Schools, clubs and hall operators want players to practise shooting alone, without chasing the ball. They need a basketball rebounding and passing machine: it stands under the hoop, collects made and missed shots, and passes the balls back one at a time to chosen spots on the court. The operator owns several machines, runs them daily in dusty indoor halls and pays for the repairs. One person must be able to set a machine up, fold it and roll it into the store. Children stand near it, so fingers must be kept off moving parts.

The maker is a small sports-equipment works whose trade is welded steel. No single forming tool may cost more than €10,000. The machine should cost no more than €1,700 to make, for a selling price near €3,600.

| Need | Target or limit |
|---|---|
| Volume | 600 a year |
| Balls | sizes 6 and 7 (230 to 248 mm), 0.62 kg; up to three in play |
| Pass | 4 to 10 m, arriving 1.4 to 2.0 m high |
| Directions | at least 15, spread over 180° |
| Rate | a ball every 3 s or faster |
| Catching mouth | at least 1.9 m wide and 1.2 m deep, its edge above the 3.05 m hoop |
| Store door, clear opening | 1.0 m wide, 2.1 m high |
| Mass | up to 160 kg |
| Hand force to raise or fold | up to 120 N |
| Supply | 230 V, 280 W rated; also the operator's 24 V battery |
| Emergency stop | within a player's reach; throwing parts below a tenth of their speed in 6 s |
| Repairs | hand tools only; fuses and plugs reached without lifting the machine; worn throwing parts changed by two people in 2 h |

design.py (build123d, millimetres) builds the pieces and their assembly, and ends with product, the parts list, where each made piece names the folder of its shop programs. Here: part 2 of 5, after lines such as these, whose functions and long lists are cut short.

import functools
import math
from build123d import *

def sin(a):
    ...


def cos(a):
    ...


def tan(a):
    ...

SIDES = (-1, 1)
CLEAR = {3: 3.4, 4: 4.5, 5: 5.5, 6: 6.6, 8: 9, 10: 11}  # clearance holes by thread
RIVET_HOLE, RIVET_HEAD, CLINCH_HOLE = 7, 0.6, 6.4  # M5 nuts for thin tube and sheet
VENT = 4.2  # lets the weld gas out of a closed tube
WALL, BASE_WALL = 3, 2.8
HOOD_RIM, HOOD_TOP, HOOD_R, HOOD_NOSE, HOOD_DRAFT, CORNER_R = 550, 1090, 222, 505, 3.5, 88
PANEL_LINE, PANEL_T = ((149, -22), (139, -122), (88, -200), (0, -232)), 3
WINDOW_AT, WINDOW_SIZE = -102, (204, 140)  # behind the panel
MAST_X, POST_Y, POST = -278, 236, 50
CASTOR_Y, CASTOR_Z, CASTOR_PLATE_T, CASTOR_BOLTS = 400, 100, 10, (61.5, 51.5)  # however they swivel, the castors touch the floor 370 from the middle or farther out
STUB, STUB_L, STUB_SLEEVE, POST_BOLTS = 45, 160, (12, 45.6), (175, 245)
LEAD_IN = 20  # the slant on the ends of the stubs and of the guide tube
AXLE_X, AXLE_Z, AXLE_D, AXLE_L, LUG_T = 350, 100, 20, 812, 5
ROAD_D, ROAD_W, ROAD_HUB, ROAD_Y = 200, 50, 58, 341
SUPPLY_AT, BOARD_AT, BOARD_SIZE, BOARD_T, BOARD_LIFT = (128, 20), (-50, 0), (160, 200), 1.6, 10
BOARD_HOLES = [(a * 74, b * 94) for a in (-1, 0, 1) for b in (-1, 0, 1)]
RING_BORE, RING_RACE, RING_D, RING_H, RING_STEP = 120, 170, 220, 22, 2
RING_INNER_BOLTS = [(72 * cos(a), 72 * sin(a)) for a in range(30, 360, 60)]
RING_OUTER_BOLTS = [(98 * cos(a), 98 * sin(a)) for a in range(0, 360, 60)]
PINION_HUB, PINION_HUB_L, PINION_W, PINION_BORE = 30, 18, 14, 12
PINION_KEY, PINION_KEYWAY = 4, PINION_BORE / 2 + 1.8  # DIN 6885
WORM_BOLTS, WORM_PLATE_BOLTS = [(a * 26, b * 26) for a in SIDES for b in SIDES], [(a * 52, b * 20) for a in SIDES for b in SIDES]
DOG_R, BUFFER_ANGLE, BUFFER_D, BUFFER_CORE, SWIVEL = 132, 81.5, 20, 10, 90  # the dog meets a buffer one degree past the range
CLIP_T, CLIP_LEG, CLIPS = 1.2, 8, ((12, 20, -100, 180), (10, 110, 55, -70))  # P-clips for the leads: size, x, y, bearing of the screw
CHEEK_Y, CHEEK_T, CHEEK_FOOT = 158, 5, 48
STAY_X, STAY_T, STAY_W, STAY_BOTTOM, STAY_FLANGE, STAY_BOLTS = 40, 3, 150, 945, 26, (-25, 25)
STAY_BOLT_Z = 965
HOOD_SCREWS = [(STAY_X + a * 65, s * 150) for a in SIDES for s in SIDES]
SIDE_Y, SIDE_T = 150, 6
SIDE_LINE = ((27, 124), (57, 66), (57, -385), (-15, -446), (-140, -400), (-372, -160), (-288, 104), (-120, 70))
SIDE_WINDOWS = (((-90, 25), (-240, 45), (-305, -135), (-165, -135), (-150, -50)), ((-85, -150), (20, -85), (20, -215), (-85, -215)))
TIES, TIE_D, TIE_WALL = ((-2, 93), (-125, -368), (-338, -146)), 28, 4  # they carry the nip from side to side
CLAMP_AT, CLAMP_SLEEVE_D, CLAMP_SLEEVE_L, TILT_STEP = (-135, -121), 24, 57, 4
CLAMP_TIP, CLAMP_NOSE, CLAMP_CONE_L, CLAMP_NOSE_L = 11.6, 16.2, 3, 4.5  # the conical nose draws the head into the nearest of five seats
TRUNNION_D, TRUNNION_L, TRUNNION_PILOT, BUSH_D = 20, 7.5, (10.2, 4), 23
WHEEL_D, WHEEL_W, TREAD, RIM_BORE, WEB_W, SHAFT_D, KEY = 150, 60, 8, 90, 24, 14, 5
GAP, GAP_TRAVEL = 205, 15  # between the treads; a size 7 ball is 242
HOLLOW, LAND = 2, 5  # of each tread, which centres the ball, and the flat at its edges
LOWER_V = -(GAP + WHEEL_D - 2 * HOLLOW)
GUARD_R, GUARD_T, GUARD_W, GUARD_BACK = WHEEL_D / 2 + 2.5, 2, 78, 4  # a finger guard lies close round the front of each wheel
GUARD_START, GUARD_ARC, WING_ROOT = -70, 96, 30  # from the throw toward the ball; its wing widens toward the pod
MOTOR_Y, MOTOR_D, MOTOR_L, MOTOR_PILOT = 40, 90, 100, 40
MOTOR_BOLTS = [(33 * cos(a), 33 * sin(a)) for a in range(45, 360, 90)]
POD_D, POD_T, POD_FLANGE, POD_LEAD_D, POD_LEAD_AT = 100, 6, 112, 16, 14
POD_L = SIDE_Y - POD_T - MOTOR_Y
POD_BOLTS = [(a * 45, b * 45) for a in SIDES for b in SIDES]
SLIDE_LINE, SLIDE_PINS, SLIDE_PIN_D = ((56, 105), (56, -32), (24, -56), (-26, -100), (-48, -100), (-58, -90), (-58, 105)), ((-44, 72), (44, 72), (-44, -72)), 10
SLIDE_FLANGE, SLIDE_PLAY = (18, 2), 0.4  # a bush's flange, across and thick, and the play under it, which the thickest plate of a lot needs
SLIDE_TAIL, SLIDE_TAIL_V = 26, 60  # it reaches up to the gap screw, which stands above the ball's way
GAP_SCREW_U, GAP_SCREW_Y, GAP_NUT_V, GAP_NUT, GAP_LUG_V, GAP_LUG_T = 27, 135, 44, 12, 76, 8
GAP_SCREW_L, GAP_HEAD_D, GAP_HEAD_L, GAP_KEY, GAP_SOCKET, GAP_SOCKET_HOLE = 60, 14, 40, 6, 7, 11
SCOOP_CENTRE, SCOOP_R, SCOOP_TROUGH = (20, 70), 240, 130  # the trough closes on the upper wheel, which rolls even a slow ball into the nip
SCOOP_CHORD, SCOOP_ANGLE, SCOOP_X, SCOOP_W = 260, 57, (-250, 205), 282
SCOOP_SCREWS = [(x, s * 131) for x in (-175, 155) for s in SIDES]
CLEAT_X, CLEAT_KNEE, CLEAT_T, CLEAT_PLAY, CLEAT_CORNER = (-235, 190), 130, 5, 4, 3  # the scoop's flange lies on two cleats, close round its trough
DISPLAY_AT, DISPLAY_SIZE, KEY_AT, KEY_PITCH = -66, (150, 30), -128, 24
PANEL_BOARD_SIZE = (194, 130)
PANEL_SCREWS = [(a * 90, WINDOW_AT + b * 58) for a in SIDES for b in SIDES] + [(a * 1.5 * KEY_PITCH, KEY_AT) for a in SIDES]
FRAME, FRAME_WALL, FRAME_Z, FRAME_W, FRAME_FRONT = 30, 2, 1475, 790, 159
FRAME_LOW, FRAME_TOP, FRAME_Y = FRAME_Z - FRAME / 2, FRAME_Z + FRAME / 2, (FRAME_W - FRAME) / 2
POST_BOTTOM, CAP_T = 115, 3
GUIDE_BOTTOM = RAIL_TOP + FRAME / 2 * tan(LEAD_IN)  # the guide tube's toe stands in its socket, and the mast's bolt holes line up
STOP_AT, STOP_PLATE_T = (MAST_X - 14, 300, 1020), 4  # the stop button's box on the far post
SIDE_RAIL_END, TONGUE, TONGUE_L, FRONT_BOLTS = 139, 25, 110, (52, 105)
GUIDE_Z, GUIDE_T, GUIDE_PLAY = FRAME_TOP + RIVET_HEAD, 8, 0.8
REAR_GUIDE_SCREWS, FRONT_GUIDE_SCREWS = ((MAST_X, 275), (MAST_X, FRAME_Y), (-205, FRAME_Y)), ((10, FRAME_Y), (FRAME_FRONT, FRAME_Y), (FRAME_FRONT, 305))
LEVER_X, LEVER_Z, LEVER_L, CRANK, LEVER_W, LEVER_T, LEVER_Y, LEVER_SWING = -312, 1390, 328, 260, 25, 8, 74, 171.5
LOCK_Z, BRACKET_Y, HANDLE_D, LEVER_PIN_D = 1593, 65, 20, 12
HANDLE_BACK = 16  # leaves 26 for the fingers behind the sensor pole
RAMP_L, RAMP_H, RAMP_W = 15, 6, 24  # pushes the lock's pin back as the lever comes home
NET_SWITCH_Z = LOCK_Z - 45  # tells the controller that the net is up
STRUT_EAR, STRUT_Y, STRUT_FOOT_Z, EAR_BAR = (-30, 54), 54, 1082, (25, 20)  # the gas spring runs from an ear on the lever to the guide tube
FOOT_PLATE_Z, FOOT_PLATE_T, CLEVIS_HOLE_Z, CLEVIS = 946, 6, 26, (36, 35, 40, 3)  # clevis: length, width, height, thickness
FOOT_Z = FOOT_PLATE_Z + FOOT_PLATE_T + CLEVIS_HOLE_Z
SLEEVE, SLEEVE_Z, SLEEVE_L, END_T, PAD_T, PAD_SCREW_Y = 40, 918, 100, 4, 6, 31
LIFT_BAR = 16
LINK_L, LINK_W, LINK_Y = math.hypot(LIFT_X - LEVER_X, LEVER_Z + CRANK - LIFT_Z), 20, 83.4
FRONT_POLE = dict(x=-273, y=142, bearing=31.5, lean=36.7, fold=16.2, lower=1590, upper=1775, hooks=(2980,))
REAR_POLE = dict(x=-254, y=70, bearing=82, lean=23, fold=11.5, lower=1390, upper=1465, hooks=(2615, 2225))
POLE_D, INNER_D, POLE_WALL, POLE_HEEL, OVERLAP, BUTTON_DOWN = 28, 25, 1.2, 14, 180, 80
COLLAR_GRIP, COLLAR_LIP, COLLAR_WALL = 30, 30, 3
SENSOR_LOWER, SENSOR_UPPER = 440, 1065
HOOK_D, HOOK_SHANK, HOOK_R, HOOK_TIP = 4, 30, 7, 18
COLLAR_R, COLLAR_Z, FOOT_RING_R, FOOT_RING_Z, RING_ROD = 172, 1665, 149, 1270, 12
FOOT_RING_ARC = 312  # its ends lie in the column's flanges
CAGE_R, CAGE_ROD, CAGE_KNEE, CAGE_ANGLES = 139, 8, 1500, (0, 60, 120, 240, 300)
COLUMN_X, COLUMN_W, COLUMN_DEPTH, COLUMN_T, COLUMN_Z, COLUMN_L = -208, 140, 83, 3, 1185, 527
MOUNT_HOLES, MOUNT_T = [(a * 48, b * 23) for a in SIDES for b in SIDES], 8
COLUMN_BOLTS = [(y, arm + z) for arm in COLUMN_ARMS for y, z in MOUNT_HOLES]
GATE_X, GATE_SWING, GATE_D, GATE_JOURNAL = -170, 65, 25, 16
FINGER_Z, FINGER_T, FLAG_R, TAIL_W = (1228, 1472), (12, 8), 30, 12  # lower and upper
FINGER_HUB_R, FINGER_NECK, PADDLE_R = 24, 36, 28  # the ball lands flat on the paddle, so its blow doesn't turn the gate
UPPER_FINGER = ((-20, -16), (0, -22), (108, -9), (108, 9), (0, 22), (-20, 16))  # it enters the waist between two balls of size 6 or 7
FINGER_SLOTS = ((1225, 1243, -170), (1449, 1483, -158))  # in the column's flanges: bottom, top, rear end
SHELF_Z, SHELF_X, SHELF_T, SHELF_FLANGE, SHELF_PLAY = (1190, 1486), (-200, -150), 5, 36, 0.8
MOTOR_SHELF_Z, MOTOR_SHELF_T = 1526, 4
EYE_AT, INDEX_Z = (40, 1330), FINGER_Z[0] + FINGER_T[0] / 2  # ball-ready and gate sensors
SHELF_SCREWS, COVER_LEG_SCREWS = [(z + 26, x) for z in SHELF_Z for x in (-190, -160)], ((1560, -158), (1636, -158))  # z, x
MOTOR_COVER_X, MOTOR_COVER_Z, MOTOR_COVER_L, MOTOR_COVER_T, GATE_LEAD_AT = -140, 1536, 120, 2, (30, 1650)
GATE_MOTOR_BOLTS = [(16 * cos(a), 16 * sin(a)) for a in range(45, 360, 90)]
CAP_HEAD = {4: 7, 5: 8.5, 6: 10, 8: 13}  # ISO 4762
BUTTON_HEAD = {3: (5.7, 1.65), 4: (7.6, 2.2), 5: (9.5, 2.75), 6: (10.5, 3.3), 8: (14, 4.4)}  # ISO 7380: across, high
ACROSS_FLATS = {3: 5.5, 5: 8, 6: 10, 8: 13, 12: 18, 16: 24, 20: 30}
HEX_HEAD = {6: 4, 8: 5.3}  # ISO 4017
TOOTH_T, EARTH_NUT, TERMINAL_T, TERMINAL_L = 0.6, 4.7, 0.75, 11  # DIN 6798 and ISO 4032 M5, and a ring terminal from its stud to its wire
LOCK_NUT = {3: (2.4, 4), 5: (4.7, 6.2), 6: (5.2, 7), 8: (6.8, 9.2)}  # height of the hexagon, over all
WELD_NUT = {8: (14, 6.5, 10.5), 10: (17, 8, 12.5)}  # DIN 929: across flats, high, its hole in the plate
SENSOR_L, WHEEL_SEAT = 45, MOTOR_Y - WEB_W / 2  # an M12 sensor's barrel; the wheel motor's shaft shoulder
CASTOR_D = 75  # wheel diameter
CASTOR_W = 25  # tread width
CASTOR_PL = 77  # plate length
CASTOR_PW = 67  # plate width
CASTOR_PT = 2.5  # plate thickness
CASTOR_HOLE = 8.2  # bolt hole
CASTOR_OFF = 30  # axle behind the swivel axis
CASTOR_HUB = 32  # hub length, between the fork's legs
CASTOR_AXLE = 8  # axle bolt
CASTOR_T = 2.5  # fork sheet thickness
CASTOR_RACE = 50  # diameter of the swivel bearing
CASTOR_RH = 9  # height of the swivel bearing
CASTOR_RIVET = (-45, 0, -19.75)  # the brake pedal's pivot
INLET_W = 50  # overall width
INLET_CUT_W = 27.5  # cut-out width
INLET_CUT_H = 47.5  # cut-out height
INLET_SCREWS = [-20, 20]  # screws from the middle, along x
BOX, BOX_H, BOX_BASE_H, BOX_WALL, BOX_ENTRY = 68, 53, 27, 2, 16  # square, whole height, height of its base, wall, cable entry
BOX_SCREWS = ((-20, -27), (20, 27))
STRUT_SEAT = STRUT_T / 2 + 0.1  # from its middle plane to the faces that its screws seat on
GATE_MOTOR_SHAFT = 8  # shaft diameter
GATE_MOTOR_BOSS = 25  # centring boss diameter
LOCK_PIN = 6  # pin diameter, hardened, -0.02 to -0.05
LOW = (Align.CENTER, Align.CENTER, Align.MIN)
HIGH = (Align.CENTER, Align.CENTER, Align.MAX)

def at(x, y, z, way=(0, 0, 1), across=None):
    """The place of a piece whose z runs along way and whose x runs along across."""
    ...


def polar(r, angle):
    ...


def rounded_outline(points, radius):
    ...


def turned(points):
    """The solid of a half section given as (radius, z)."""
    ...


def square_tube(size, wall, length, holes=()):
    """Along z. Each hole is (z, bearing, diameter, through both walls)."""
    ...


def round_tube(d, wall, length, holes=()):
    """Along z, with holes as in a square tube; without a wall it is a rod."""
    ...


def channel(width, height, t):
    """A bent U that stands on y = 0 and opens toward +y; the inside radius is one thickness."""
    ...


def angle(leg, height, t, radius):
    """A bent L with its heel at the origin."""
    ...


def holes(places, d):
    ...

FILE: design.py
def make_hood_stay():
    """y runs down from the hood, the flange points toward +z."""
    top = HOOD_TOP - WALL
    with BuildPart() as stay:
        with BuildSketch(Plane.YZ):
            add(angle(top - STAY_BOTTOM, STAY_FLANGE, STAY_T, STAY_T))
        extrude(amount=STAY_W / 2, both=True)
        with BuildSketch():
            Polygon((-STAY_W / 2, 0), (STAY_W / 2, 0), (STAY_W / 2, 30), (42, top - STAY_BOTTOM), (-42, top - STAY_BOTTOM), (-STAY_W / 2, 30), align=None)
            add(holes([(x, top - STAY_BOLT_Z) for x in STAY_BOLTS], CLEAR[5]), mode=Mode.SUBTRACT)
        extrude(amount=STAY_FLANGE, mode=Mode.INTERSECT)
        with Locations(*[at(x - STAY_X, 0, CHEEK_Y + CHEEK_T + STAY_T - y, (0, 1, 0)) for x, y in HOOD_SCREWS if y > 0]):
            Cylinder(CLINCH_HOLE / 2, 2 * STAY_T + 2, mode=Mode.SUBTRACT)
    return stay.part


def top_hat(d, length, flange, thick, bore):
    return ((bore / 2, 0), (d / 2 - 0.4, 0), (d / 2, 0.4), (d / 2, length), (flange / 2, length), (flange / 2, length + thick), (bore / 2, length + thick))


TRUNNION = (*top_hat(*TRUNNION_PILOT, 0, 0, 8.5)[:4], *[(r, TRUNNION_PILOT[1] + z) for r, z in top_hat(TRUNNION_D - 0.05, TRUNNION_L, 30, 3, 8.5)[1:]])
CLAMP_SLEEVE = ((10.2 / 2, 0), (CLAMP_TIP / 2, 0), (CLAMP_NOSE / 2, CLAMP_CONE_L), *top_hat(CLAMP_NOSE, CLAMP_NOSE_L, CLAMP_SLEEVE_D, CLAMP_SLEEVE_L, 10.2)[3:])
SLIDE_BUSH = top_hat(SLIDE_PIN_D, POD_T + SLIDE_PLAY, *SLIDE_FLANGE, 6.4)


def make_trunnion():
    return turned(TRUNNION)


def make_slide_bush():
    return turned(SLIDE_BUSH)


def make_clamp_sleeve():
    return turned(CLAMP_SLEEVE)


def make_friction_washer():
    return round_tube(34, 11.5, CHEEK_Y - SIDE_Y - SIDE_T)


# ---------------------------------------------------------------- throwing head

def make_head_side():
    with BuildPart() as side:
        with BuildSketch():
            add(rounded_outline(SIDE_LINE, 24))
            for window in SIDE_WINDOWS:
                add(rounded_outline(window, 14), mode=Mode.SUBTRACT)
            add(holes([(0, 0)], WELD_NUT[8][2]), mode=Mode.SUBTRACT)
            add(holes([CLAMP_AT], WELD_NUT[10][2]), mode=Mode.SUBTRACT)
            add(holes([(0, LOWER_V)], 24), mode=Mode.SUBTRACT)  # for the key to the wheel's screw
            add(holes([*POD_BOLTS, *[(u, LOWER_V + v) for u, v in SLIDE_PINS]], 6), mode=Mode.SUBTRACT)
        extrude(amount=SIDE_T)
    return side.part


def make_tie_tube():
    return round_tube(TIE_D, TIE_WALL, 2 * SIDE_Y, [(40, 180, VENT, False)])


def beside_trough(x):
    """A point of a cleat's inner edge, under the scoop's flange."""
    return x, math.sqrt((SCOOP_TROUGH + WALL + CLEAT_PLAY) ** 2 - (math.hypot(x, SCOOP_CHORD + WALL) - SCOOP_R) ** 2)


def make_cleat():
    """A ledge for the scoop. Its straight edge is fillet-welded to a side of the head, above and below."""
    front, rear = CLEAT_X
    with BuildPart() as cleat:
        with BuildSketch() as outline:
            with BuildLine():
                middle = ThreePointArc(*[beside_trough(x) for x in (-CLEAT_KNEE, 0, CLEAT_KNEE)])
                ThreePointArc(*[beside_trough(x) for x in (-CLEAT_KNEE, (front - CLEAT_KNEE) / 2, front)])
                TangentArc(middle @ 1, beside_trough(rear), tangent=middle % 1)
                Polyline(beside_trough(rear), (rear, SIDE_Y), (front, SIDE_Y), beside_trough(front))
            make_face()
            fillet(outline.vertices().sort_by(Axis.Y)[:2], CLEAT_CORNER)
            add(holes([(x, y) for x, y in SCOOP_SCREWS if y > 0], 5), mode=Mode.SUBTRACT)
        extrude(amount=CLEAT_T)
    return cleat.part


def gap_block(reach, d, thickness):
    """Its edge y = 0 is welded to a plate, and the gap screw passes at reach from it."""
    with BuildPart() as block:
        with BuildSketch() as outline:
            Rectangle(SLIDE_TAIL - 2, reach + 9, align=(Align.CENTER, Align.MIN))
            fillet(outline.vertices().group_by(Axis.Y)[-1], 8)
            add(holes([(0, reach)], d), mode=Mode.SUBTRACT)
        extrude(amount=thickness)
    return block.part


def make_gap_lug():
    return gap_block(SIDE_Y - GAP_SCREW_Y, 8.2, GAP_LUG_T)


def make_gap_nut():
    return gap_block(SIDE_Y - POD_T - GAP_SCREW_Y, 8, GAP_NUT)


WAVE_ROOM, WAVE_T = 0.9, 0.5  # DIN 137 A; the thickest coated lug of a lot still leaves it room
GAP_GROOVE = -GAP_LUG_T - WAVE_ROOM  # for a DIN 6799 clip, under the lug and the wave washer
GAP_SCREW = ((0, -GAP_SCREW_L), (3.2, -GAP_SCREW_L), (4, 0.8 - GAP_SCREW_L), (4, GAP_GROOVE - 0.8), (3, GAP_GROOVE - 0.8), (3, GAP_GROOVE), (4, GAP_GROOVE),
             (4, 0), (GAP_HEAD_D / 2 - 0.5, 0), (GAP_HEAD_D / 2, 0.5), (GAP_HEAD_D / 2, GAP_HEAD_L - 1), (GAP_HEAD_D / 2 - 1, GAP_HEAD_L), (0, GAP_HEAD_L))


def make_gap_screw():
    with BuildPart() as screw:
        add(turned(GAP_SCREW))
        with BuildSketch(Plane.XY.offset(GAP_HEAD_L)):
            RegularPolygon((GAP_KEY + 0.1) / 2, 6, major_radius=False)  # ISO 2936 key
        extrude(amount=-GAP_SOCKET, mode=Mode.SUBTRACT)
        with Locations((0, 0, GAP_HEAD_L)):
            Hole(GAP_KEY / 2, GAP_SOCKET_HOLE)
    return screw.part


def make_pod_tube():
    return round_tube(POD_D, 2, POD_L, [(POD_LEAD_AT, 180, POD_LEAD_D, False), (POD_L / 2, 0, POD_LEAD_D, True)])  # the motor's lead, and air


def make_pod_face():
    """A disc for the motor, with a wing that carries the guard."""
    with BuildPart() as face:
        with BuildSketch():
            with BuildLine():
                wing = CenterArc((0, 0), GUARD_R, GUARD_START, GUARD_ARC)
                disc = CenterArc((0, 0), POD_D / 2, GUARD_START + GUARD_ARC + WING_ROOT, 360 - GUARD_ARC - 2 * WING_ROOT)
                Line(wing @ 1, disc @ 0)
                Line(disc @ 1, wing @ 0)
            make_face()
            Circle((MOTOR_PILOT + 0.3) / 2, mode=Mode.SUBTRACT)
            add(holes(MOTOR_BOLTS, CLEAR[6]), mode=Mode.SUBTRACT)
            add(holes([POD_BOLTS[2]], CAP_HEAD[6] + 1), mode=Mode.SUBTRACT)  # the way to the pod's screw behind the wing
        extrude(amount=POD_T)
    return face.part


def make_wheel_guard():
    """No finger fits between it and the tread, and the wheel runs behind it past the lip of the port."""
    with BuildPart() as guard:
        with BuildSketch(Plane.XZ), Locations((GUARD_R, 0)):
            Rectangle(GUARD_T, GUARD_W, align=(Align.MIN, Align.CENTER))
        revolve(axis=Axis.Z, revolution_arc=GUARD_ARC)
    return guard.part


def make_pod_flange():
    with BuildPart() as flange:
        with BuildSketch():
            RectangleRounded(POD_FLANGE, POD_FLANGE, 11)
            Circle(POD_D / 2 - 3, mode=Mode.SUBTRACT)
            add(holes(POD_BOLTS, CLEAR[6]), mode=Mode.SUBTRACT)
        extrude(amount=POD_T)
    return flange.part


def make_gap_slide():
    with BuildPart() as slide:
        with BuildSketch():
            rear, front, root, top = GAP_SCREW_U - SLIDE_TAIL / 2, GAP_SCREW_U + SLIDE_TAIL / 2, SLIDE_LINE[0][1], SLIDE_TAIL_V - LOWER_V
            add(rounded_outline((*SLIDE_LINE, (rear, root), (rear, top), (front, top), (front, root + 30)), 6))
            Circle(POD_D / 2 - 3, mode=Mode.SUBTRACT)
            with Locations(*SLIDE_PINS):
                SlotCenterToCenter(2 * GAP_TRAVEL, SLIDE_PIN_D + 0.25, rotation=90, mode=Mode.SUBTRACT)
        extrude(amount=POD_T)
    return slide.part


RIM_R, KEYWAY = WHEEL_D / 2 - TREAD, SHAFT_D / 2 + 2.3  # DIN 6885 keyway


def make_flywheel():
    with BuildPart() as wheel:
        with BuildSketch(Plane.XZ) as section:
            Polygon((SHAFT_D / 2, 0), (RIM_R, 0), (RIM_R, WHEEL_W / 2), (RIM_BORE / 2, WHEEL_W / 2), (RIM_BORE / 2, WEB_W / 2), (SHAFT_D / 2, WEB_W / 2), align=None)
            fillet(section.vertices().sort_by_distance((RIM_BORE / 2, WEB_W / 2, 0))[0], 0.8)
            mirror(about=Plane.XZ)
        revolve(axis=Axis.Z)
        with Locations((KEYWAY / 2, 0, 0)):
            Box(KEYWAY, KEY, WHEEL_W, mode=Mode.SUBTRACT)
    return wheel.part


def make_tread():
    """Its sides lean in, so that it draws from a mould that parts along the axis."""
    edge = WHEEL_W / 2 - 1
    with BuildPart() as tread:
        with BuildSketch(Plane.XZ):
            with BuildLine():
                rim = Polyline((WHEEL_D / 2, edge - LAND), (WHEEL_D / 2, edge), (RIM_R, WHEEL_W / 2), (RIM_R, -WHEEL_W / 2), (WHEEL_D / 2, -edge), (WHEEL_D / 2, LAND - edge))
                ThreePointArc(rim @ 1, (WHEEL_D / 2 - HOLLOW, 0), rim @ 0)
            make_face()
        revolve(axis=Axis.Z)
    return tread.part


def board(size, places):
    with BuildPart() as bare:
        with BuildSketch():
            Rectangle(*size)
            add(holes(places, 3.2), mode=Mode.SUBTRACT)
        extrude(amount=BOARD_T)
    return bare.part


def make_main_board():
    return board(BOARD_SIZE, BOARD_HOLES)


def make_panel_board():
    return board(PANEL_BOARD_SIZE, [(x, y - WINDOW_AT) for x, y in PANEL_SCREWS])


# ---------------------------------------------------------------- mast and guide frame

def make_post():
    return square_tube(POST, 2, FRAME_LOW - CAP_T - POST_BOTTOM, [(z - POST_BOTTOM, 90, CLEAR[8], True) for z in POST_BOLTS])


def make_post_cap():
    with BuildPart() as cap:
        with BuildSketch():
            RectangleRounded(POST, POST, 4)
        extrude(amount=CAP_T)
    return cap.part


def make_rear_rail():
    screws = [FRAME_W / 2 + s * y for x, y in REAR_GUIDE_SCREWS if x == MAST_X for s in SIDES]
    return square_tube(FRAME, FRAME_WALL, FRAME_W, [(z, 0, RIVET_HOLE, False) for z in screws])


def make_frame_side():
    start = MAST_X + FRAME / 2
    screws = [(x - start, 0, RIVET_HOLE, False) for x in (REAR_GUIDE_SCREWS[2][0], FRONT_GUIDE_SCREWS[0][0])]
    return square_tube(FRAME, FRAME_WALL, SIDE_RAIL_END - start, screws + [(x - start, 90, CLEAR[6], True) for x in FRONT_BOLTS])


def make_front_rail():
    screws = [FRAME_W / 2 + s * y for x, y in FRONT_GUIDE_SCREWS if x == FRAME_FRONT for s in SIDES]
    return square_tube(FRAME, FRAME_WALL, FRAME_W, [(z, 0, RIVET_HOLE, False) for z in screws])


def make_tongue():
    start = FRAME_FRONT - FRAME / 2 - TONGUE_L
    return round_tube(TONGUE, 0, TONGUE_L, [(x - start, 90, CLEAR[6], True) for x in FRONT_BOLTS])


def make_guide_tube():
    with BuildPart() as tube:
        with Locations((0, 0, -FRAME / 2)):
            add(square_tube(FRAME, FRAME_WALL, FRAME_LOW - GUIDE_BOTTOM + FRAME / 2))
        split(bisect_by=Plane((0, 0, 0), z_dir=(-sin(LEAD_IN), 0, cos(LEAD_IN))))
    return tube.part


def make_stop_plate():
    """Its edge toward -x is welded to the far post."""
    with BuildPart() as plate:
        with BuildSketch() as outline:
            with Locations((POST_Y + POST / 2 - STOP_AT[1], 0)):
                Rectangle(STOP_AT[1] + BOX / 2 - POST_Y - POST / 2, BOX, align=(Align.MIN, Align.CENTER))
            fillet(outline.vertices().group_by(Axis.X)[-1], 5)
            add(holes(BOX_SCREWS, 4), mode=Mode.SUBTRACT)
        extrude(amount=STOP_PLATE_T)
    return plate.part


def make_column_arm():
    return square_tube(FRAME, FRAME_WALL, COLUMN_X - MOUNT_T - MAST_X - FRAME / 2, [(25, 180, VENT, False)])


def make_column_mount():
    with BuildPart() as mount:
        with BuildSketch():
            RectangleRounded(122, 70, 8)
            add(holes(MOUNT_HOLES, 6), mode=Mode.SUBTRACT)
        extrude(amount=MOUNT_T)
    return mount.part


def guide_plate(pole, outline, screws):
    """The slot just lets the pole through at its full lean."""
    run = (GUIDE_Z + GUIDE_T / 2 - FOOT_Z) * tan(pole["lean"])
    length = POLE_D / cos(pole["lean"]) + GUIDE_T * tan(pole["lean"]) + 2 * GUIDE_PLAY
    with BuildPart() as plate:
        with BuildSketch():
            add(rounded_outline(outline, 6))
            with Locations((pole["x"], pole["y"])), Locations(polar(run, pole["bearing"])):
                SlotOverall(length, POLE_D + GUIDE_PLAY, rotation=pole["bearing"], mode=Mode.SUBTRACT)
            add(holes(screws, CLEAR[5]), mode=Mode.SUBTRACT)
        extrude(amount=GUIDE_T)
    return plate.part


def make_rear_guide():
    rear, edge = MAST_X - FRAME / 2, FRAME_W / 2
    return guide_plate(REAR_POLE, ((rear, 248), (-192, 248), (-192, edge), (rear, edge)), REAR_GUIDE_SCREWS)


def make_front_guide():
    front, edge = FRAME_FRONT + FRAME / 2, FRAME_W / 2
    return guide_plate(FRONT_POLE, ((-4, edge), (-4, 360), (42, 292), (front, 292), (front, edge)), FRONT_GUIDE_SCREWS)


# ---------------------------------------------------------------- lever and pole carrier

LEVER_NOSE = MAST_X - FRAME / 2 - LEVER_X  # from the lever's middle to the rear rail


def make_lever_bracket():
    with BuildPart() as bracket:
        with BuildSketch():
            top = LOCK_Z - LEVER_Z + 18
            add(rounded_outline(((-16, -18), (LEVER_NOSE, -18), (LEVER_NOSE, top), (-12, top), (-12, 34), (-16, 14)), 5))
            Circle((LEVER_PIN_D + 0.2) / 2, mode=Mode.SUBTRACT)
            add(holes([(0, LOCK_Z - LEVER_Z)], 12), mode=Mode.SUBTRACT)  # M12 x 1.5 for the lock, on either hand
            add(holes([(0, NET_SWITCH_Z - LEVER_Z)], 12), mode=Mode.SUBTRACT)  # M12 x 1 for the net switch
        extrude(amount=LEVER_T)
        with Locations(at(0, 0, LEVER_T / 2, (-1, 0, 0))):
            Cylinder(4 / 2, 20, align=LOW, mode=Mode.SUBTRACT)  # set screw on the pin
    return bracket.part


def make_lock_strap():
    with BuildPart() as strap:
        with BuildSketch():
            Rectangle(2 * BRACKET_Y, 26)
        extrude(amount=3)
    return strap.part


LEVER_HALF = (LEVER_W + 3) / 2


def make_lever_side():
    with BuildPart() as side:
        with BuildSketch():
            with Locations((0, CRANK / 2)):
                SlotCenterToCenter(CRANK, 2 * LEVER_HALF, rotation=90)
            SlotCenterPoint((-HANDLE_BACK / 2, (CRANK + LEVER_L) / 2), (-HANDLE_BACK, LEVER_L), 2 * LEVER_HALF)
            with Locations((0, FRAME_Z - LEVER_Z)):
                Trapezoid(44, LEVER_NOSE, 50, rotation=-90, align=(Align.CENTER, Align.MIN))  # stops against the rear rail
            with Locations((0, LOCK_Z - LEVER_Z)):
                Rectangle(LEVER_HALF + RAMP_L, RAMP_W, align=(Align.MIN, Align.CENTER))
            Circle((LEVER_PIN_D + 0.2) / 2, mode=Mode.SUBTRACT)
            add(holes([(0, LOCK_Z - LEVER_Z)], LOCK_PIN + 1.5), mode=Mode.SUBTRACT)
            add(holes([(0, CRANK)], 8), mode=Mode.SUBTRACT)
        extrude(amount=LEVER_T)
        tip = side.edges().filter_by(Axis.Y).group_by(Axis.X)[-1].sort_by(Axis.Z)[0]
        chamfer(tip, RAMP_L, RAMP_H, reference=side.faces().sort_by(Axis.Z)[0])
    return side.part


EAR_L, STRUT_LUG_L = LEVER_Y + LEVER_T - STRUT_Y - STRUT_SEAT, STRUT_Y - STRUT_SEAT + FRAME / 2


def make_spring_ear():
    """Welded behind the far side of the lever; z = 0 is toward the gas spring."""
    with BuildPart() as ear:
        Box(*EAR_BAR, EAR_L, align=LOW)
        with Locations(at(STRUT_EAR[0] + LEVER_HALF + EAR_BAR[0] / 2, 0, 0, (0, 0, -1))):
            Hole(6 / 2, 14)
    return ear.part


def make_spring_lug():
    """Welded across the back of the guide tube."""
    with BuildPart() as lug:
        Box(LIFT_BAR, LIFT_BAR, STRUT_LUG_L, align=LOW)
        with Locations((0, 0, STRUT_LUG_L)):
            Hole(6 / 2, 14)
    return lug.part


def make_lever_handle():
    return round_tube(HANDLE_D, 2, 2 * LEVER_Y, [(20, 180, 3, False)])


LEVER_PIN_L = 2 * (LEVER_Y + LEVER_T)


def make_lever_pin():
    return round_tube(LEVER_PIN_D, 0, LEVER_PIN_L)


def make_link():
    with BuildPart() as link:
        with BuildSketch():
            with Locations((0, LINK_L / 2)):
                SlotCenterToCenter(LINK_L, LINK_W + 2, rotation=90)
            add(holes([(0, 0), (0, LINK_L)], 10.2), mode=Mode.SUBTRACT)
        extrude(amount=LEVER_T)
    return link.part


def make_carrier_sleeve():
    return square_tube(SLEEVE, 2, SLEEVE_L)


def carrier_end(way, screw, thickness):
    with BuildPart() as end:
        with BuildSketch():
            RectangleRounded(50, 2 * PAD_SCREW_Y + 16, 6)
            RectangleRounded(way, way, 3, mode=Mode.SUBTRACT)
            add(holes([(0, s * PAD_SCREW_Y) for s in SIDES], screw), mode=Mode.SUBTRACT)
        extrude(amount=thickness)
    return end.part


def make_carrier_end():
    return carrier_end(FRAME + 4, 4, END_T)


def make_carrier_pad():
    return carrier_end(FRAME + 0.5, CLEAR[4], PAD_T)


def make_foot_plate():
    half = [(-40, 62), (-14, 70), (-12, 112), (-28, 150), (13, 175), (40, 134), (48, 92), (46, 46)]
    with BuildPart() as plate:
        with BuildSketch():
            add(rounded_outline([*[(x, -y) for x, y in half], *reversed(half)], 6))
            RectangleRounded(SLEEVE + 0.1, SLEEVE + 0.1, 3, mode=Mode.SUBTRACT)
        extrude(amount=FOOT_PLATE_T)
    return plate.part


def make_lift_bar():
    with BuildPart() as bar:
        Box(LIFT_BAR, LIFT_BAR, LEVER_PIN_L, align=LOW)
        with Locations(at(0, 0, LEVER_PIN_L), at(0, 0, 0, (0, 0, -1))):
            Hole(8 / 2, 17)
    return bar.part


def make_clevis():
    length, width, height, t = CLEVIS
    with BuildPart() as clevis:
        with BuildSketch(Plane.YZ):
            add(channel(width, height, t))
        extrude(amount=length / 2, both=True)
        chamfer(clevis.edges().filter_by(Axis.Y).group_by(Axis.Z)[-1], 7)
        with Locations(at(0, 0, CLEVIS_HOLE_Z, (0, 1, 0))):
            Cylinder(8.2 / 2, 2 * width, mode=Mode.SUBTRACT)
    return clevis.part


# ---------------------------------------------------------------- poles

def lower_tube(length, heel=True):
    return round_tube(POLE_D, POLE_WALL, length, [(length - BUTTON_DOWN, 180, 8.3, False), *[(POLE_HEEL, 90, 8.3, True)] * heel])


def upper_tube(length):
    return round_tube(INNER_D, POLE_WALL, length, [(OVERLAP - BUTTON_DOWN, 180, 8.3, False)])


def make_front_lower_tube():
    return lower_tube(FRONT_POLE["lower"])


def make_rear_lower_tube():
    return lower_tube(REAR_POLE["lower"])


def make_sensor_lower_tube():
    return lower_tube(SENSOR_LOWER, heel=False)


def make_front_upper_tube():
    return upper_tube(FRONT_POLE["upper"])


def make_rear_upper_tube():
    return upper_tube(REAR_POLE["upper"])


def make_sensor_upper_tube():
    return upper_tube(SENSOR_UPPER)


COLLAR_INSIDE = ((POLE_D / 2 + 0.6, -COLLAR_GRIP), (POLE_D / 2 + 0.08, 0), (INNER_D / 2 + 0.75, 0), (INNER_D / 2 + 0.2, COLLAR_LIP))
COLLAR_OUTSIDE = ((INNER_D / 2 + COLLAR_WALL - 0.3, COLLAR_LIP), (POLE_D / 2 + COLLAR_WALL - 0.2, 2), (POLE_D / 2 + COLLAR_WALL + 0.5, -COLLAR_GRIP))


def make_pole_collar():
    """z = 0 is the end of the lower tube; the lip guides the upper one."""
    return turned((*COLLAR_INSIDE, *COLLAR_OUTSIDE))


def bent_rod(d, path):
    with BuildPart() as rod:
        with BuildSketch(Plane(path @ 0, z_dir=path % 0)):
            Circle(d / 2)
        sweep(path=path)
    return rod.part


def make_net_hook():
    with BuildLine(Plane.XZ) as path:
        Line((0, HOOK_SHANK), (0, 0))
        CenterArc((-HOOK_R, 0), HOOK_R, 0, -180)
        Line((-2 * HOOK_R, 0), (-2 * HOOK_R, HOOK_TIP))
    return bent_rod(HOOK_D, path.wire())


# ---------------------------------------------------------------- ball cage and feed gate

def make_net_collar():
    with BuildPart() as ring:
        Torus(COLLAR_R, RING_ROD / 2)
    return ring.part


def make_foot_ring():
    with BuildLine() as path:
        CenterArc((0, 0), FOOT_RING_R, -FOOT_RING_ARC / 2, FOOT_RING_ARC)
    return bent_rod(RING_ROD, path.wire())


CAGE_FLARE = math.degrees(math.atan2(COLLAR_R - CAGE_R, COLLAR_Z - CAGE_KNEE) - math.asin((RING_ROD + CAGE_ROD) / 2 / math.hypot(COLLAR_R - CAGE_R, COLLAR_Z - CAGE_KNEE)))
CAGE_LEGS, CAGE_BEND_R = (CAGE_KNEE - FOOT_RING_Z + 8, 172), 40


def make_cage_rod():
    with BuildLine(Plane.XZ) as path:
        FilletPolyline((0, -CAGE_LEGS[0]), (0, 0), polar(CAGE_LEGS[1], 90 - CAGE_FLARE), radius=CAGE_BEND_R)
    return bent_rod(CAGE_ROD, path.wire())


def make_feed_column():
    """x across the machine, y up, the flanges toward the cage along +z."""
    with BuildPart() as column:
        with BuildSketch(Plane.XZ):
            add(channel(COLUMN_W, COLUMN_DEPTH, COLUMN_T))
        extrude(amount=-COLUMN_L)
        fillet(column.edges().filter_by(Axis.X).group_by(Axis.Z)[-1].group_by(Axis.Y)[-1], 34)
        with BuildSketch(Plane.YZ), Locations((-COLUMN_Z, -COLUMN_X)):
            for z, radius in ((COLLAR_Z, COLLAR_R), (FOOT_RING_Z, FOOT_RING_R)):  # seats for the rings
                with Locations((z, -math.sqrt((radius + RING_ROD / 2 + 0.3) ** 2 - (COLUMN_W / 2 - COLUMN_T) ** 2))):
                    Rectangle(RING_ROD + 0.1, COLUMN_DEPTH, align=(Align.CENTER, Align.MIN))
            for bottom, top, x in FINGER_SLOTS:  # the fingers swing through these
                with Locations((bottom, x)):
                    RectangleRounded(top - bottom, 60, 3, align=(Align.MIN, Align.MIN))
            with Locations(*SHELF_SCREWS, *COVER_LEG_SCREWS):
                Circle(CLEAR[5] / 2)
        extrude(amount=COLUMN_W, both=True, mode=Mode.SUBTRACT)
        with BuildSketch(), Locations((0, -COLUMN_Z)):
            add(holes(COLUMN_BOLTS, CLEAR[6]))
            add(holes([EYE_AT, (0, INDEX_Z)], 12))  # M12 x 1 sensors
            add(holes([GATE_LEAD_AT], 20))
        extrude(amount=COLUMN_T, mode=Mode.SUBTRACT)
    return column.part


SHELF_W, SHELF_REAR = COLUMN_W - 2 * COLUMN_T - SHELF_PLAY, COLUMN_X + COLUMN_T - GATE_X

def make_motor_shelf():
    with BuildPart() as shelf:
        with BuildSketch() as outline:
            with Locations((SHELF_REAR, 0)):
                Rectangle(26 - SHELF_REAR, SHELF_W + SHELF_PLAY, align=(Align.MIN, Align.CENTER))
            chamfer(outline.vertices().group_by(Axis.X)[0], 8)
            Circle((GATE_MOTOR_BOSS + 0.3) / 2, mode=Mode.SUBTRACT)
            Rectangle(30, GATE_MOTOR_SHAFT + 1, align=(Align.MIN, Align.CENTER), mode=Mode.SUBTRACT)  # the motor slides in under the collar
            add(holes(GATE_MOTOR_BOLTS, CLEAR[4]), mode=Mode.SUBTRACT)
        extrude(amount=MOTOR_SHELF_T)
    return shelf.part


def make_bearing_shelf():
    """Screwed in the column, so that the gate is lined up on its motor and comes out forward."""
    rear, front = SHELF_X
    with BuildPart() as shelf:
        with BuildSketch(Plane.YZ.offset(rear - GATE_X)):
            add(channel(SHELF_W, SHELF_FLANGE, SHELF_T))
        extrude(amount=front - rear)
        with BuildSketch():
            Circle(GATE_JOURNAL / 2 + 1)
            add(holes(GATE_MOTOR_BOLTS, 6))  # the key reaches the motor's screws through these
        extrude(amount=SHELF_T, mode=Mode.SUBTRACT)
        with Locations(*[at(x - GATE_X, 0, z - SHELF_Z[0], (0, 1, 0)) for z, x in SHELF_SCREWS[:2]]):
            Cylinder(5 / 2, COLUMN_W, mode=Mode.SUBTRACT)
    return shelf.part


def make_motor_cover():
    """x across the machine, y up, the legs toward the column along +z."""
    with BuildPart() as cover:
        with BuildSketch(Plane.XZ):
            add(channel(SHELF_W, 30, MOTOR_COVER_T))
        extrude(amount=-MOTOR_COVER_L)
        with Locations(*[at(0, z - MOTOR_COVER_Z, MOTOR_COVER_X - x, (1, 0, 0)) for z, x in COVER_LEG_SCREWS]):
            Cylinder(CLINCH_HOLE / 2, COLUMN_W, mode=Mode.SUBTRACT)
    return cover.part


GATE_FOOT, GATE_NECK, GATE_TOP = SHELF_Z[0] + SHELF_T + 1, SHELF_Z[1] - 1.5, MOTOR_SHELF_Z - 2  # the shaft's two shoulders and its top
GATE_SHAFT = ((0, -9), (GATE_JOURNAL / 2 - 0.83, -9), (GATE_JOURNAL / 2 - 0.03, -8.2), (GATE_JOURNAL / 2 - 0.03, 0), (GATE_D / 2, 0), (GATE_D / 2, GATE_NECK - GATE_FOOT),
              (GATE_JOURNAL / 2 - 0.03, GATE_NECK - GATE_FOOT), (GATE_JOURNAL / 2 - 0.03, GATE_TOP - GATE_FOOT - 0.8), (GATE_JOURNAL / 2 - 0.83, GATE_TOP - GATE_FOOT), (0, GATE_TOP - GATE_FOOT))
GATE_BORE_L, GATE_SCREWS = 20, (GATE_TOP - 4.5, GATE_TOP - 12)


def make_gate_shaft():
    with BuildPart() as shaft:
        add(turned(GATE_SHAFT))
        with Locations((0, 0, GATE_TOP - GATE_FOOT)):
            Cylinder(8 / 2, GATE_BORE_L, align=HIGH, mode=Mode.SUBTRACT)
        with Locations(*[at(0, 0, z - GATE_FOOT, (1, 0, 0)) for z in GATE_SCREWS]):
            Cylinder(4 / 2, GATE_D, align=LOW, mode=Mode.SUBTRACT)  # set screws on the motor's flat
    return shaft.part


def make_lower_finger():
    """The index switch sees one flag when the gate is shut, and the other when it is open; shut, the tail stops on the column."""
    tail = (-SHELF_REAR - TAIL_W / 2) / cos(45)
    with BuildPart() as finger:
        with BuildSketch():
            Circle(FINGER_HUB_R)
            Polygon((0, -FINGER_HUB_R), (-GATE_X, -FINGER_NECK / 2), (-GATE_X, FINGER_NECK / 2), (0, FINGER_HUB_R), align=None)
            with Locations((-GATE_X, 0)):
                Circle(PADDLE_R)
            with PolarLocations(FLAG_R / 2, 2, 180 - GATE_SWING, GATE_SWING, endpoint=True):
                SlotOverall(FLAG_R, 10)
            SlotCenterPoint(polar(tail / 2, 225), polar(tail, 225), TAIL_W)
            Circle((GATE_D + 0.1) / 2, mode=Mode.SUBTRACT)
        extrude(amount=FINGER_T[0])
    return finger.part


def make_upper_finger():
    with BuildPart() as finger:
        with BuildSketch():
            add(rounded_outline(UPPER_FINGER, 7))
            Circle((GATE_D + 0.1) / 2, mode=Mode.SUBTRACT)
        extrude(amount=FINGER_T[1])
    return finger.part


# ---------------------------------------------------------------- standard parts

def screw(d, length, head, socket=0):
    """A head that stands on z = 0, with its shank and its hexagon socket."""
    with BuildPart() as part:
        add(head)
        add(turned(((0, 0), (d / 2, 0), (d / 2, 0.1 * d - length), (0.4 * d, -length), (0, -length))))
        if socket:
            top = head.bounding_box().max.Z
            with BuildSketch(Plane.XY.offset(top)):
                RegularPolygon(socket / 2, 6, major_radius=False)
            extrude(amount=-0.55 * top, mode=Mode.SUBTRACT)
    return part.part


def hexagon(across, height, bore=0):
    with BuildPart() as part:
        with BuildSketch():
            RegularPolygon(across / 2, 6, major_radius=False)
            if bore:
                Circle(bore / 2, mode=Mode.SUBTRACT)
        extrude(amount=height)
    return part.part


def make_cap_screw(d, length):
    r = CAP_HEAD[d] / 2
    return screw(d, length, turned(((0, 0), (r, 0), (r, 0.9 * d), (0.9 * r, d), (0, d))), 0.8 * d)


def make_button_screw(d, length):
    across, high = BUTTON_HEAD[d]
    with BuildPart() as head:
        with BuildSketch(Plane.XZ):
            with BuildLine():
                Polyline((0.2 * across, high), (0, high), (0, 0), (across / 2, 0), (across / 2, 0.15 * high))
                RadiusArc((across / 2, 0.15 * high), (0.2 * across, high), -0.5 * across)
            make_face()
        revolve(axis=Axis.Z)
    return screw(d, length, head.part, 0.55 * d)


def make_hex_bolt(d, length):
    return screw(d, length, hexagon(ACROSS_FLATS[d], HEX_HEAD[d]))


def make_cover_screw():
    """Its flat, wide head leaves 3 under the turntable."""
    return screw(6, 16, turned(((0, 0), (7.25, 0), (7.25, 1.1), (5.6, 2), (0, 2))), 4)


def make_inlet_screw():
    return turned(((0, 0), (3.2, 0), (1.5, -1.95), (1.5, -10), (0, -10)))


def make_set_screw(d, length):
    with BuildPart() as part:
        Cylinder(d / 2, length, align=HIGH)
        chamfer(part.edges().sort_by(Axis.Z)[0], 0.12 * d)
        add(Pos(0, 0, -0.4 * length) * hexagon(d / 2, length), mode=Mode.SUBTRACT)
    return part.part


def make_nut(d, height):
    return hexagon(ACROSS_FLATS[d], height, d)


def make_lock_nut(d):
    flats, height = LOCK_NUT[d]
    with BuildPart() as nut:
        add(hexagon(ACROSS_FLATS[d], flats, d))
        add(round_tube(0.92 * ACROSS_FLATS[d], 0.46 * ACROSS_FLATS[d] - d / 2, height))
    return nut.part


def make_weld_nut(d):
    across, high, hole = WELD_NUT[d]
    with BuildPart() as nut:
        add(hexagon(across, high, d))
        with Locations((0, 0, -1)):
            add(make_washer(d, hole - 0.1, 1))
    return nut.part


def make_washer(bore, outside, thickness):
    return round_tube(outside, (outside - bore) / 2, thickness)


def make_e_clip():
    with BuildPart() as clip:
        add(make_washer(6, 12, 0.7))
        Box(8, 5.3, 2, align=(Align.MIN, Align.CENTER, Align.CENTER), mode=Mode.SUBTRACT)
    return clip.part


def make_standoff(d, length, depth):
    with BuildPart() as standoff:
        add(hexagon(ACROSS_FLATS[d], length))
        with Locations((0, 0, 0), (0, 0, length - depth)):
            Cylinder(d / 2, depth, align=LOW, mode=Mode.SUBTRACT)
    return standoff.part


def make_key(size, tight=0):
    with BuildPart() as key:
        with BuildSketch():
            SlotOverall(20, size - tight)
        extrude(amount=size)
    return key.part


def make_flanged_bush(bore, outside, length, flange, thick):
    """The flange seats on z = 0."""
    tip = thick - length
    return turned(((bore / 2, thick), (flange / 2, thick), (flange / 2, 0), (outside / 2, 0), (outside / 2, tip + 0.8), (outside / 2 - 0.45, tip), (bore / 2, tip)))


def make_rivet_nut():
    """M5 with a reduced head."""
    return turned(((2.8, RIVET_HEAD), (3.95, RIVET_HEAD), (3.95, 0), (3.45, 0), (3.45, -11.5), (3.05, -11.9), (2.5, -11.9), (2.5, -6.4), (2.8, -6.4)))


def make_clinch_nut():
    return turned(((2.5, 2), (4.35, 2), (4.35, 0), (CLINCH_HOLE / 2, 0), (CLINCH_HOLE / 2, -0.9), (2.5, -0.9)))


def make_grommet(hole, bore, panel):
    r, lip = hole / 2, hole / 2 + 2.5
    return turned(((bore / 2, 2), (lip - 0.8, 2), (lip, 0), (r, 0), (r, -panel), (lip, -panel), (lip - 0.8, -panel - 2), (bore / 2, -panel - 2)))


def make_ring_terminal():
    with BuildPart() as terminal:
        with BuildSketch():
            Circle(4)
            Rectangle(TERMINAL_L - 4, 2.8, align=(Align.MIN, Align.CENTER))
            Circle(5.3 / 2, mode=Mode.SUBTRACT)
        extrude(amount=TERMINAL_T)
        with Locations(at(TERMINAL_L - 4.8, 0, 1.6, (1, 0, 0))):
            add(make_washer(1.8, 3.3, 4.8))
    return terminal.part


def make_inlet_cover():
    """It covers the live tabs, and its ears lie under the inlet's nuts."""
    with BuildPart() as cover:
        with BuildSketch():
            RectangleRounded(INLET_CUT_W + 2, INLET_CUT_H + 2, 3)
        extrude(amount=62)
        with BuildSketch():
            SlotOverall(INLET_W, 10)
            add(holes([(x, 0) for x in INLET_SCREWS], CLEAR[3]), mode=Mode.SUBTRACT)
        extrude(amount=1)
        with BuildSketch():
            RectangleRounded(INLET_CUT_W, INLET_CUT_H, 2)
        extrude(amount=61, mode=Mode.SUBTRACT)
        Cylinder(9 / 2, 62, align=LOW, mode=Mode.SUBTRACT)
    return cover.part


def make_cable_clip(d):
    """A P-clip; the leads run along y over the origin."""
    with BuildPart() as clip:
        with BuildSketch(Plane.XZ):
            Rectangle(d / 2 + CLIP_LEG + 5, 2 * CLIP_T, align=(Align.MIN, Align.MIN))
            with Locations((0, d / 2 + CLIP_T - 0.1)):
                Circle(d / 2 + CLIP_T - 0.2)
                Circle(d / 2, mode=Mode.SUBTRACT)
        extrude(amount=5, both=True)
        with Locations((d / 2 + CLIP_LEG, 0, 0)):
            Cylinder(4.4 / 2, 10, mode=Mode.SUBTRACT)
    return clip.part


def make_post_tie():
    """Drawn tight round a post and the leads on its -y side."""
    with BuildPart() as tie:
        with BuildSketch(), Locations((0, -4)):
            RectangleRounded(POST + 2.6, POST + 8 + 2.6, 5.3)
            with Locations((-POST / 2 - 2.8, -POST / 2 + 4)):
                Rectangle(5.6, 8)
            RectangleRounded(POST, POST + 8, 4, mode=Mode.SUBTRACT)
        extrude(amount=4.8)
    return tie.part


def make_frame_plug():
    with BuildPart() as plug:
        with BuildSketch():
            RectangleRounded(FRAME, FRAME, 2 * FRAME_WALL)
        extrude(amount=4)
        fillet(plug.faces().sort_by(Axis.Z)[-1].edges(), 1.6)
        with BuildSketch():
            RectangleRounded(FRAME - 2 * FRAME_WALL, FRAME - 2 * FRAME_WALL, FRAME_WALL)
            Rectangle(FRAME - 9, FRAME - 9, mode=Mode.SUBTRACT)
        extrude(amount=-11)
    return plug.part


def make_pole_plug():
    r, bore = INNER_D / 2, INNER_D / 2 - POLE_WALL + 0.04
    return turned(((0, 4), (r - 2, 4), (r, 2), (r, 0), (bore, 0), (bore, -11), (bore - 1, -13), (bore - 2.5, -13), (bore - 2.5, 0), (0, 0)))


# ---------------------------------------------------------------- bought units

def make_wheel_centre():
    """z = 0 is the inner end of the hub."""
    side, rim = (ROAD_HUB - ROAD_W) / 2, 0.36 * ROAD_D
    with BuildPart() as centre:
        add(turned(((AXLE_D / 2 + 0.1, 0), (20, 0), (22, 24), (rim - 6, 24), (rim - 4, side), (rim, side), (rim, ROAD_HUB - side), (rim - 4, ROAD_HUB - side),
                    (rim - 10, 42), (26, 48), (20, ROAD_HUB), (AXLE_D / 2 + 0.1, ROAD_HUB))))
        with Locations((0, 0, side + 2)), PolarLocations(rim / 2 + 8, 6):
            Box(rim - 22, 4, 20, align=LOW)  # ribs
    return centre.part


def make_tyre():
    with BuildPart() as tyre:
        with Locations((0, 0, ROAD_HUB / 2)):
            Cylinder(ROAD_D / 2, ROAD_W)
            fillet(tyre.edges().filter_by(GeomType.CIRCLE), 14)
            Cylinder(0.36 * ROAD_D, ROAD_W, mode=Mode.SUBTRACT)
    return tyre.part


def race(bore, outside, bolts):
    with BuildPart() as ring:
        add(make_washer(bore, outside, RING_H))
        chamfer(ring.edges().filter_by(GeomType.CIRCLE), 0.5)
        with Locations(*[(x, y, 0) for x, y in bolts]):
            Cylinder(8 / 2, RING_H, align=LOW, mode=Mode.SUBTRACT)
    return ring.part


def make_inner_ring():
    return race(RING_BORE, RING_RACE - 0.1, RING_INNER_BOLTS)


def make_outer_ring():
    return race(RING_RACE + 0.1, RING_D, RING_OUTER_BOLTS)


def make_swivel_motor():
    """The gearbox's face lies on z = 0, and the motor with its encoder runs along y."""
    with BuildPart() as motor:
        with BuildSketch():
            RectangleRounded(72, 72, 10)
        extrude(amount=-58)
        Cylinder(24 / 2, 4, align=LOW)
        with Locations((0, 0, -58)):
            Cylinder(30 / 2, 10, align=HIGH)  # ring nut of the slip clutch
        with Locations(at(-14, 30, -32, (0, 1, 0))):
            Cylinder(52 / 2, 100, align=LOW)
            Cylinder(40 / 2, 118, align=LOW)
        with Locations(*[(x, y, 0) for x, y in WORM_BOLTS]):
            Cylinder(5 / 2, 12, align=HIGH, mode=Mode.SUBTRACT)
        Cylinder(PINION_BORE / 2 + 0.05, 60, mode=Mode.SUBTRACT)
    return motor.part


PINION_KEY_SEAT = at(PINION_BORE / 2 - 2.5, 0, 29, (1, 0, 0))


def make_swivel_motor_shaft():
    with BuildPart() as shaft:
        with Locations((0, 0, -30)):
            Cylinder(PINION_BORE / 2 - 0.01, 72, align=LOW)
        chamfer(shaft.edges().sort_by(Axis.Z)[-1], 0.5)
        with Locations(PINION_KEY_SEAT):
            add(make_key(PINION_KEY, 0.03), mode=Mode.SUBTRACT)
    return shaft.part


def make_buffer():
    with BuildPart() as rubber:
        with Locations((0, 0, 2)):
            Cylinder(BUFFER_D / 2, 18, align=LOW)
            fillet(rubber.edges().sort_by(Axis.Z)[-1], 2)
            Cylinder(BUFFER_CORE / 2, 18, align=LOW, mode=Mode.SUBTRACT)
    return rubber.part


def make_buffer_stud():
    """The steel core, which takes a blow from the side."""
    return screw(8, 12, turned(((0, 0), (BUFFER_D / 2, 0), (BUFFER_D / 2, 2), (BUFFER_CORE / 2, 2), (BUFFER_CORE / 2, 20), (0, 20))), 5)


def make_barrel_sensor():
    """Its face lies on z = 0 and looks along +z."""
    return turned(((0, 0), (5.5, 0), (6, -0.5), (6, -SENSOR_L), (3.5, -SENSOR_L), (3, -SENSOR_L - 6), (0, -SENSOR_L - 6)))


def make_wheel_motor():
    r = MOTOR_D / 2
    with BuildPart() as motor:
        add(turned(((8.55, 3), (MOTOR_PILOT / 2, 3), (MOTOR_PILOT / 2, 0), (r - 1, 0), (r, -1), (r, 22 - MOTOR_L), (r - 8, 20 - MOTOR_L), (r - 10, -MOTOR_L),
                    (0, -MOTOR_L), (0, -40), (8.55, -40))))
        with Locations(*[(x, y, 0) for x, y in MOTOR_BOLTS]):
            Cylinder(6 / 2, 12, align=HIGH, mode=Mode.SUBTRACT)
    return motor.part


def make_wheel_motor_shaft():
    r, end = SHAFT_D / 2 - 0.005, WHEEL_SEAT + WEB_W - 0.5
    with BuildPart() as shaft:
        add(turned(((0, -40), (8.5, -40), (8.5, WHEEL_SEAT), (r, WHEEL_SEAT), (r, end - 0.5), (r - 0.5, end), (3, end), (3, end - 18), (0, end - 18))))
        with Locations(at(SHAFT_D / 2 - 3, 0, MOTOR_Y, (1, 0, 0))):
            add(make_key(KEY, 0.03), mode=Mode.SUBTRACT)
    return shaft.part


def make_source_switch():
    """The case seats behind the panel, on z = 0."""
    with BuildPart() as switch:
        Box(29, 19, 20, align=HIGH)
        add(make_washer(6.4, 12, 12))
        with Locations((0, 0, -20)), GridLocations(9.5, 10.5, 3, 2):
            Box(0.8, 6.3, 8, align=HIGH)  # tabs
    return switch.part


def make_source_lever():
    with BuildPart() as lever:
        with Locations(Pos(0, 0, 8) * Rot(0, -8, 0)):
            Sphere(3.15)
            Cone(1.8, 3, 19, align=LOW)
            with Locations((0, 0, 19)):
                Sphere(3.05)
    return lever.part


def make_battery_socket():
    with BuildPart() as socket:
        add(turned(((6.6, 2.5), (10, 2.5), (10, 0), (8, 0), (8, -18), (0, -18), (0, -10), (6.6, -10))))
        with Locations((0, 0, -26)), GridLocations(7, 0, 2, 1):
            Cylinder(1.5, 25, align=LOW)  # pins, with their solder cups behind
    return socket.part


def make_mast_socket():
    """Its flange seats on z = 0; the contacts' solder cups stand out behind."""
    return turned(((0, 4), (8, 4), (8, 11), (10, 11), (10, 2.5), (12.5, 2.5), (12.5, 0), (10, 0), (10, -14), (7.5, -14), (7.5, -20), (0, -20)))


def make_mast_plug():
    """Its ring screws on the socket, and the leads leave by the clamp at its tail."""
    return turned(((0, 4), (7.9, 4), (7.9, 11), (10, 11), (10, 3), (12.5, 3), (12.5, 17), (10, 17), (10, 38), (9, 48), (7.5, 48), (7.5, 30), (0, 30)))


def make_cord_connector():
    """IEC 60320 C13; its nose goes into the inlet along -z."""
    with BuildPart() as connector:
        with BuildSketch():
            Polygon((-12.1, -8.1), (12.1, -8.1), (12.1, 3.2), (7.2, 8.1), (-7.2, 8.1), (-12.1, 3.2), align=None)
            with Locations((-7, -2), (7, -2), (0, 2)):
                Rectangle(1.95, 3.95, mode=Mode.SUBTRACT)  # the contacts grip the 2 x 4 pins
        extrude(amount=-16)
        with BuildSketch():
            RectangleRounded(30, 20, 4)
        extrude(amount=32, taper=7)
        Cylinder(5.5, 48, align=LOW)
    return connector.part


def make_mains_plug():
    """CEE 7/7; the pins point to -z."""
    with BuildPart() as plug:
        add(turned(((0, 0), (18.4, 0), (18.4, 17.5), (19.75, 17.5), (19.75, 21.5), (9, 38), (6.5, 38), (5, 62), (0, 62))))
        with GridLocations(19, 0, 2, 1):
            Cylinder(4.8 / 2, 19, align=HIGH)
    return plug.part


def make_panel_key():
    with BuildPart() as key:
        Cylinder(5.2, BOARD_LIFT + PANEL_T + 1, align=LOW)
        fillet(key.edges().sort_by(Axis.Z)[-1], 0.8)
        Box(12, 12, 4, align=LOW)
    return key.part


def make_display():
    with BuildPart() as display:
        Box(*DISPLAY_SIZE, BOARD_LIFT + PANEL_T, align=LOW)
        with BuildSketch(Plane.XY.offset(BOARD_LIFT + PANEL_T)), GridLocations(DISPLAY_SIZE[0] / 3, 0, 3, 1):
            Rectangle(DISPLAY_SIZE[0] / 3 - 5, DISPLAY_SIZE[1] - 5)  # balls served, baskets, hit rate
        extrude(amount=-0.4, mode=Mode.SUBTRACT)
    return display.part


def make_basket_sensor():
    with BuildPart() as sensor:
        Box(36, 32, 40, align=LOW)
        fillet(sensor.edges(), 4)
        Cylinder(INNER_D / 2 - POLE_WALL - 0.1, 25, align=HIGH)
        with Locations(*[at(18, 0, z, (1, 0, 0)) for z in (13, 27)]):
            Cylinder(5.5, 3, mode=Mode.SUBTRACT)  # sender and receiver
    return sensor.part


def make_castor_top():
    with BuildPart() as plate:
        with Locations((0, 0, -CASTOR_PT / 2)):
            Box(CASTOR_PL, CASTOR_PW, CASTOR_PT)
        fillet(plate.edges().filter_by(Axis.Z), 2.5 * CASTOR_PT)
        with GridLocations(*CASTOR_BOLTS, 2, 2):
            Hole(CASTOR_HOLE / 2)
        with Locations((0, 0, -CASTOR_PT)):  # upper ball race
            Cone(0.36 * CASTOR_RACE, 0.46 * CASTOR_RACE, 0.45 * CASTOR_RH, rotation=(180, 0, 0), align=LOW)
        floor = CASTOR_PT + CASTOR_RH + CASTOR_T
        with Locations((0, 0, -floor / 2 - 0.2)):  # king pin, riveted under the fork
            Cylinder(CASTOR_AXLE / 2 + 1, floor + 0.4 - CASTOR_PT)
        with Locations((0, 0, -floor - 0.2)):
            Cone(0.8 * CASTOR_AXLE + 1, 0.6 * CASTOR_AXLE, 0.3 * CASTOR_AXLE, rotation=(180, 0, 0), align=LOW)
        Cylinder(0.8 * CASTOR_AXLE, CASTOR_PT, mode=Mode.SUBTRACT)  # the pin's head lies sunk in the plate
    return plate.part


def make_castor_fork():
    top, axle = -CASTOR_PT - CASTOR_RH, CASTOR_D / 2 - CASTOR_Z
    with BuildPart() as fork:
        with BuildSketch(Plane.YZ):  # bent sheet: a crown and two legs
            with Locations((0, top - CASTOR_Z)):
                RectangleRounded(CASTOR_HUB + 2 * CASTOR_T, 2 * CASTOR_Z, 2.5 * CASTOR_T)
                RectangleRounded(CASTOR_HUB, 2 * CASTOR_Z - 2 * CASTOR_T, 1.5 * CASTOR_T, mode=Mode.SUBTRACT)
        extrude(amount=2 * CASTOR_D, both=True)
        with BuildSketch(Plane.XZ):  # outline from the side
            with Locations((-CASTOR_OFF, axle)):
                Circle(1.3 * CASTOR_AXLE)
            with Locations((0, top - CASTOR_RH / 2)):
                Rectangle(CASTOR_RACE, CASTOR_RH)
            with Locations(CASTOR_RIVET[::2]):
                Circle(5)
            make_hull()
        extrude(amount=CASTOR_D, both=True, mode=Mode.INTERSECT)
        with Locations((-CASTOR_RACE / 2 - CASTOR_D, 0, top)):  # the crown is open above the pedal
            Box(2 * CASTOR_D, CASTOR_HUB, 6 * CASTOR_T, mode=Mode.SUBTRACT)
        with Locations((0, 0, top)):  # lower ball race
            Cone(CASTOR_RACE / 2, 0.46 * CASTOR_RACE, 0.5 * CASTOR_RH, align=LOW)
        with Locations((0, 0, top)):
            Cylinder(CASTOR_AXLE / 2 + 1.1, 3 * CASTOR_RH, mode=Mode.SUBTRACT)
        with Locations(Location((-CASTOR_OFF, 0, axle), (90, 0, 0))):
            Cylinder(CASTOR_AXLE / 2, CASTOR_HUB + 2 * CASTOR_T + 1.6 * CASTOR_AXLE)
        for side in (-1, 1):  # bolt head and nut
            with BuildSketch(Plane((-CASTOR_OFF, side * (CASTOR_HUB / 2 + CASTOR_T), axle), (1, 0, 0), (0, side, 0))):
                RegularPolygon(0.8 * CASTOR_AXLE, 6, major_radius=False)
            extrude(amount=0.65 * CASTOR_AXLE)
        with Locations(Location(CASTOR_RIVET, (90, 0, 0))):
            Cylinder(2.5, CASTOR_HUB + 2 * CASTOR_T + 2)  # the pedal's rivet
    return fork.part


def make_castor_wheel():
    with BuildPart() as wheel:
        with Locations(Location((-CASTOR_OFF, 0, CASTOR_D / 2 - CASTOR_Z), (90, 0, 0))):
            Cylinder(CASTOR_D / 2, CASTOR_W)
        fillet(wheel.edges().filter_by(GeomType.CIRCLE), 0.16 * CASTOR_W)
        for side in (-1, 1):
            with Locations(Location((-CASTOR_OFF, side * CASTOR_W / 2, CASTOR_D / 2 - CASTOR_Z), (90, 0, 0))):
                Cylinder(0.38 * CASTOR_D, 0.06 * CASTOR_W, mode=Mode.SUBTRACT)  # the rim lies in from the tread
                Cylinder(0.33 * CASTOR_D, 0.6 * CASTOR_W, mode=Mode.SUBTRACT)
        with Locations(Location((-CASTOR_OFF, 0, CASTOR_D / 2 - CASTOR_Z), (90, 0, 0))):
            Cylinder(0.9 * CASTOR_AXLE + 2, CASTOR_HUB - 0.4)
            Cylinder(CASTOR_AXLE / 2 + 0.1, 2 * CASTOR_HUB, mode=Mode.SUBTRACT)
    return wheel.part
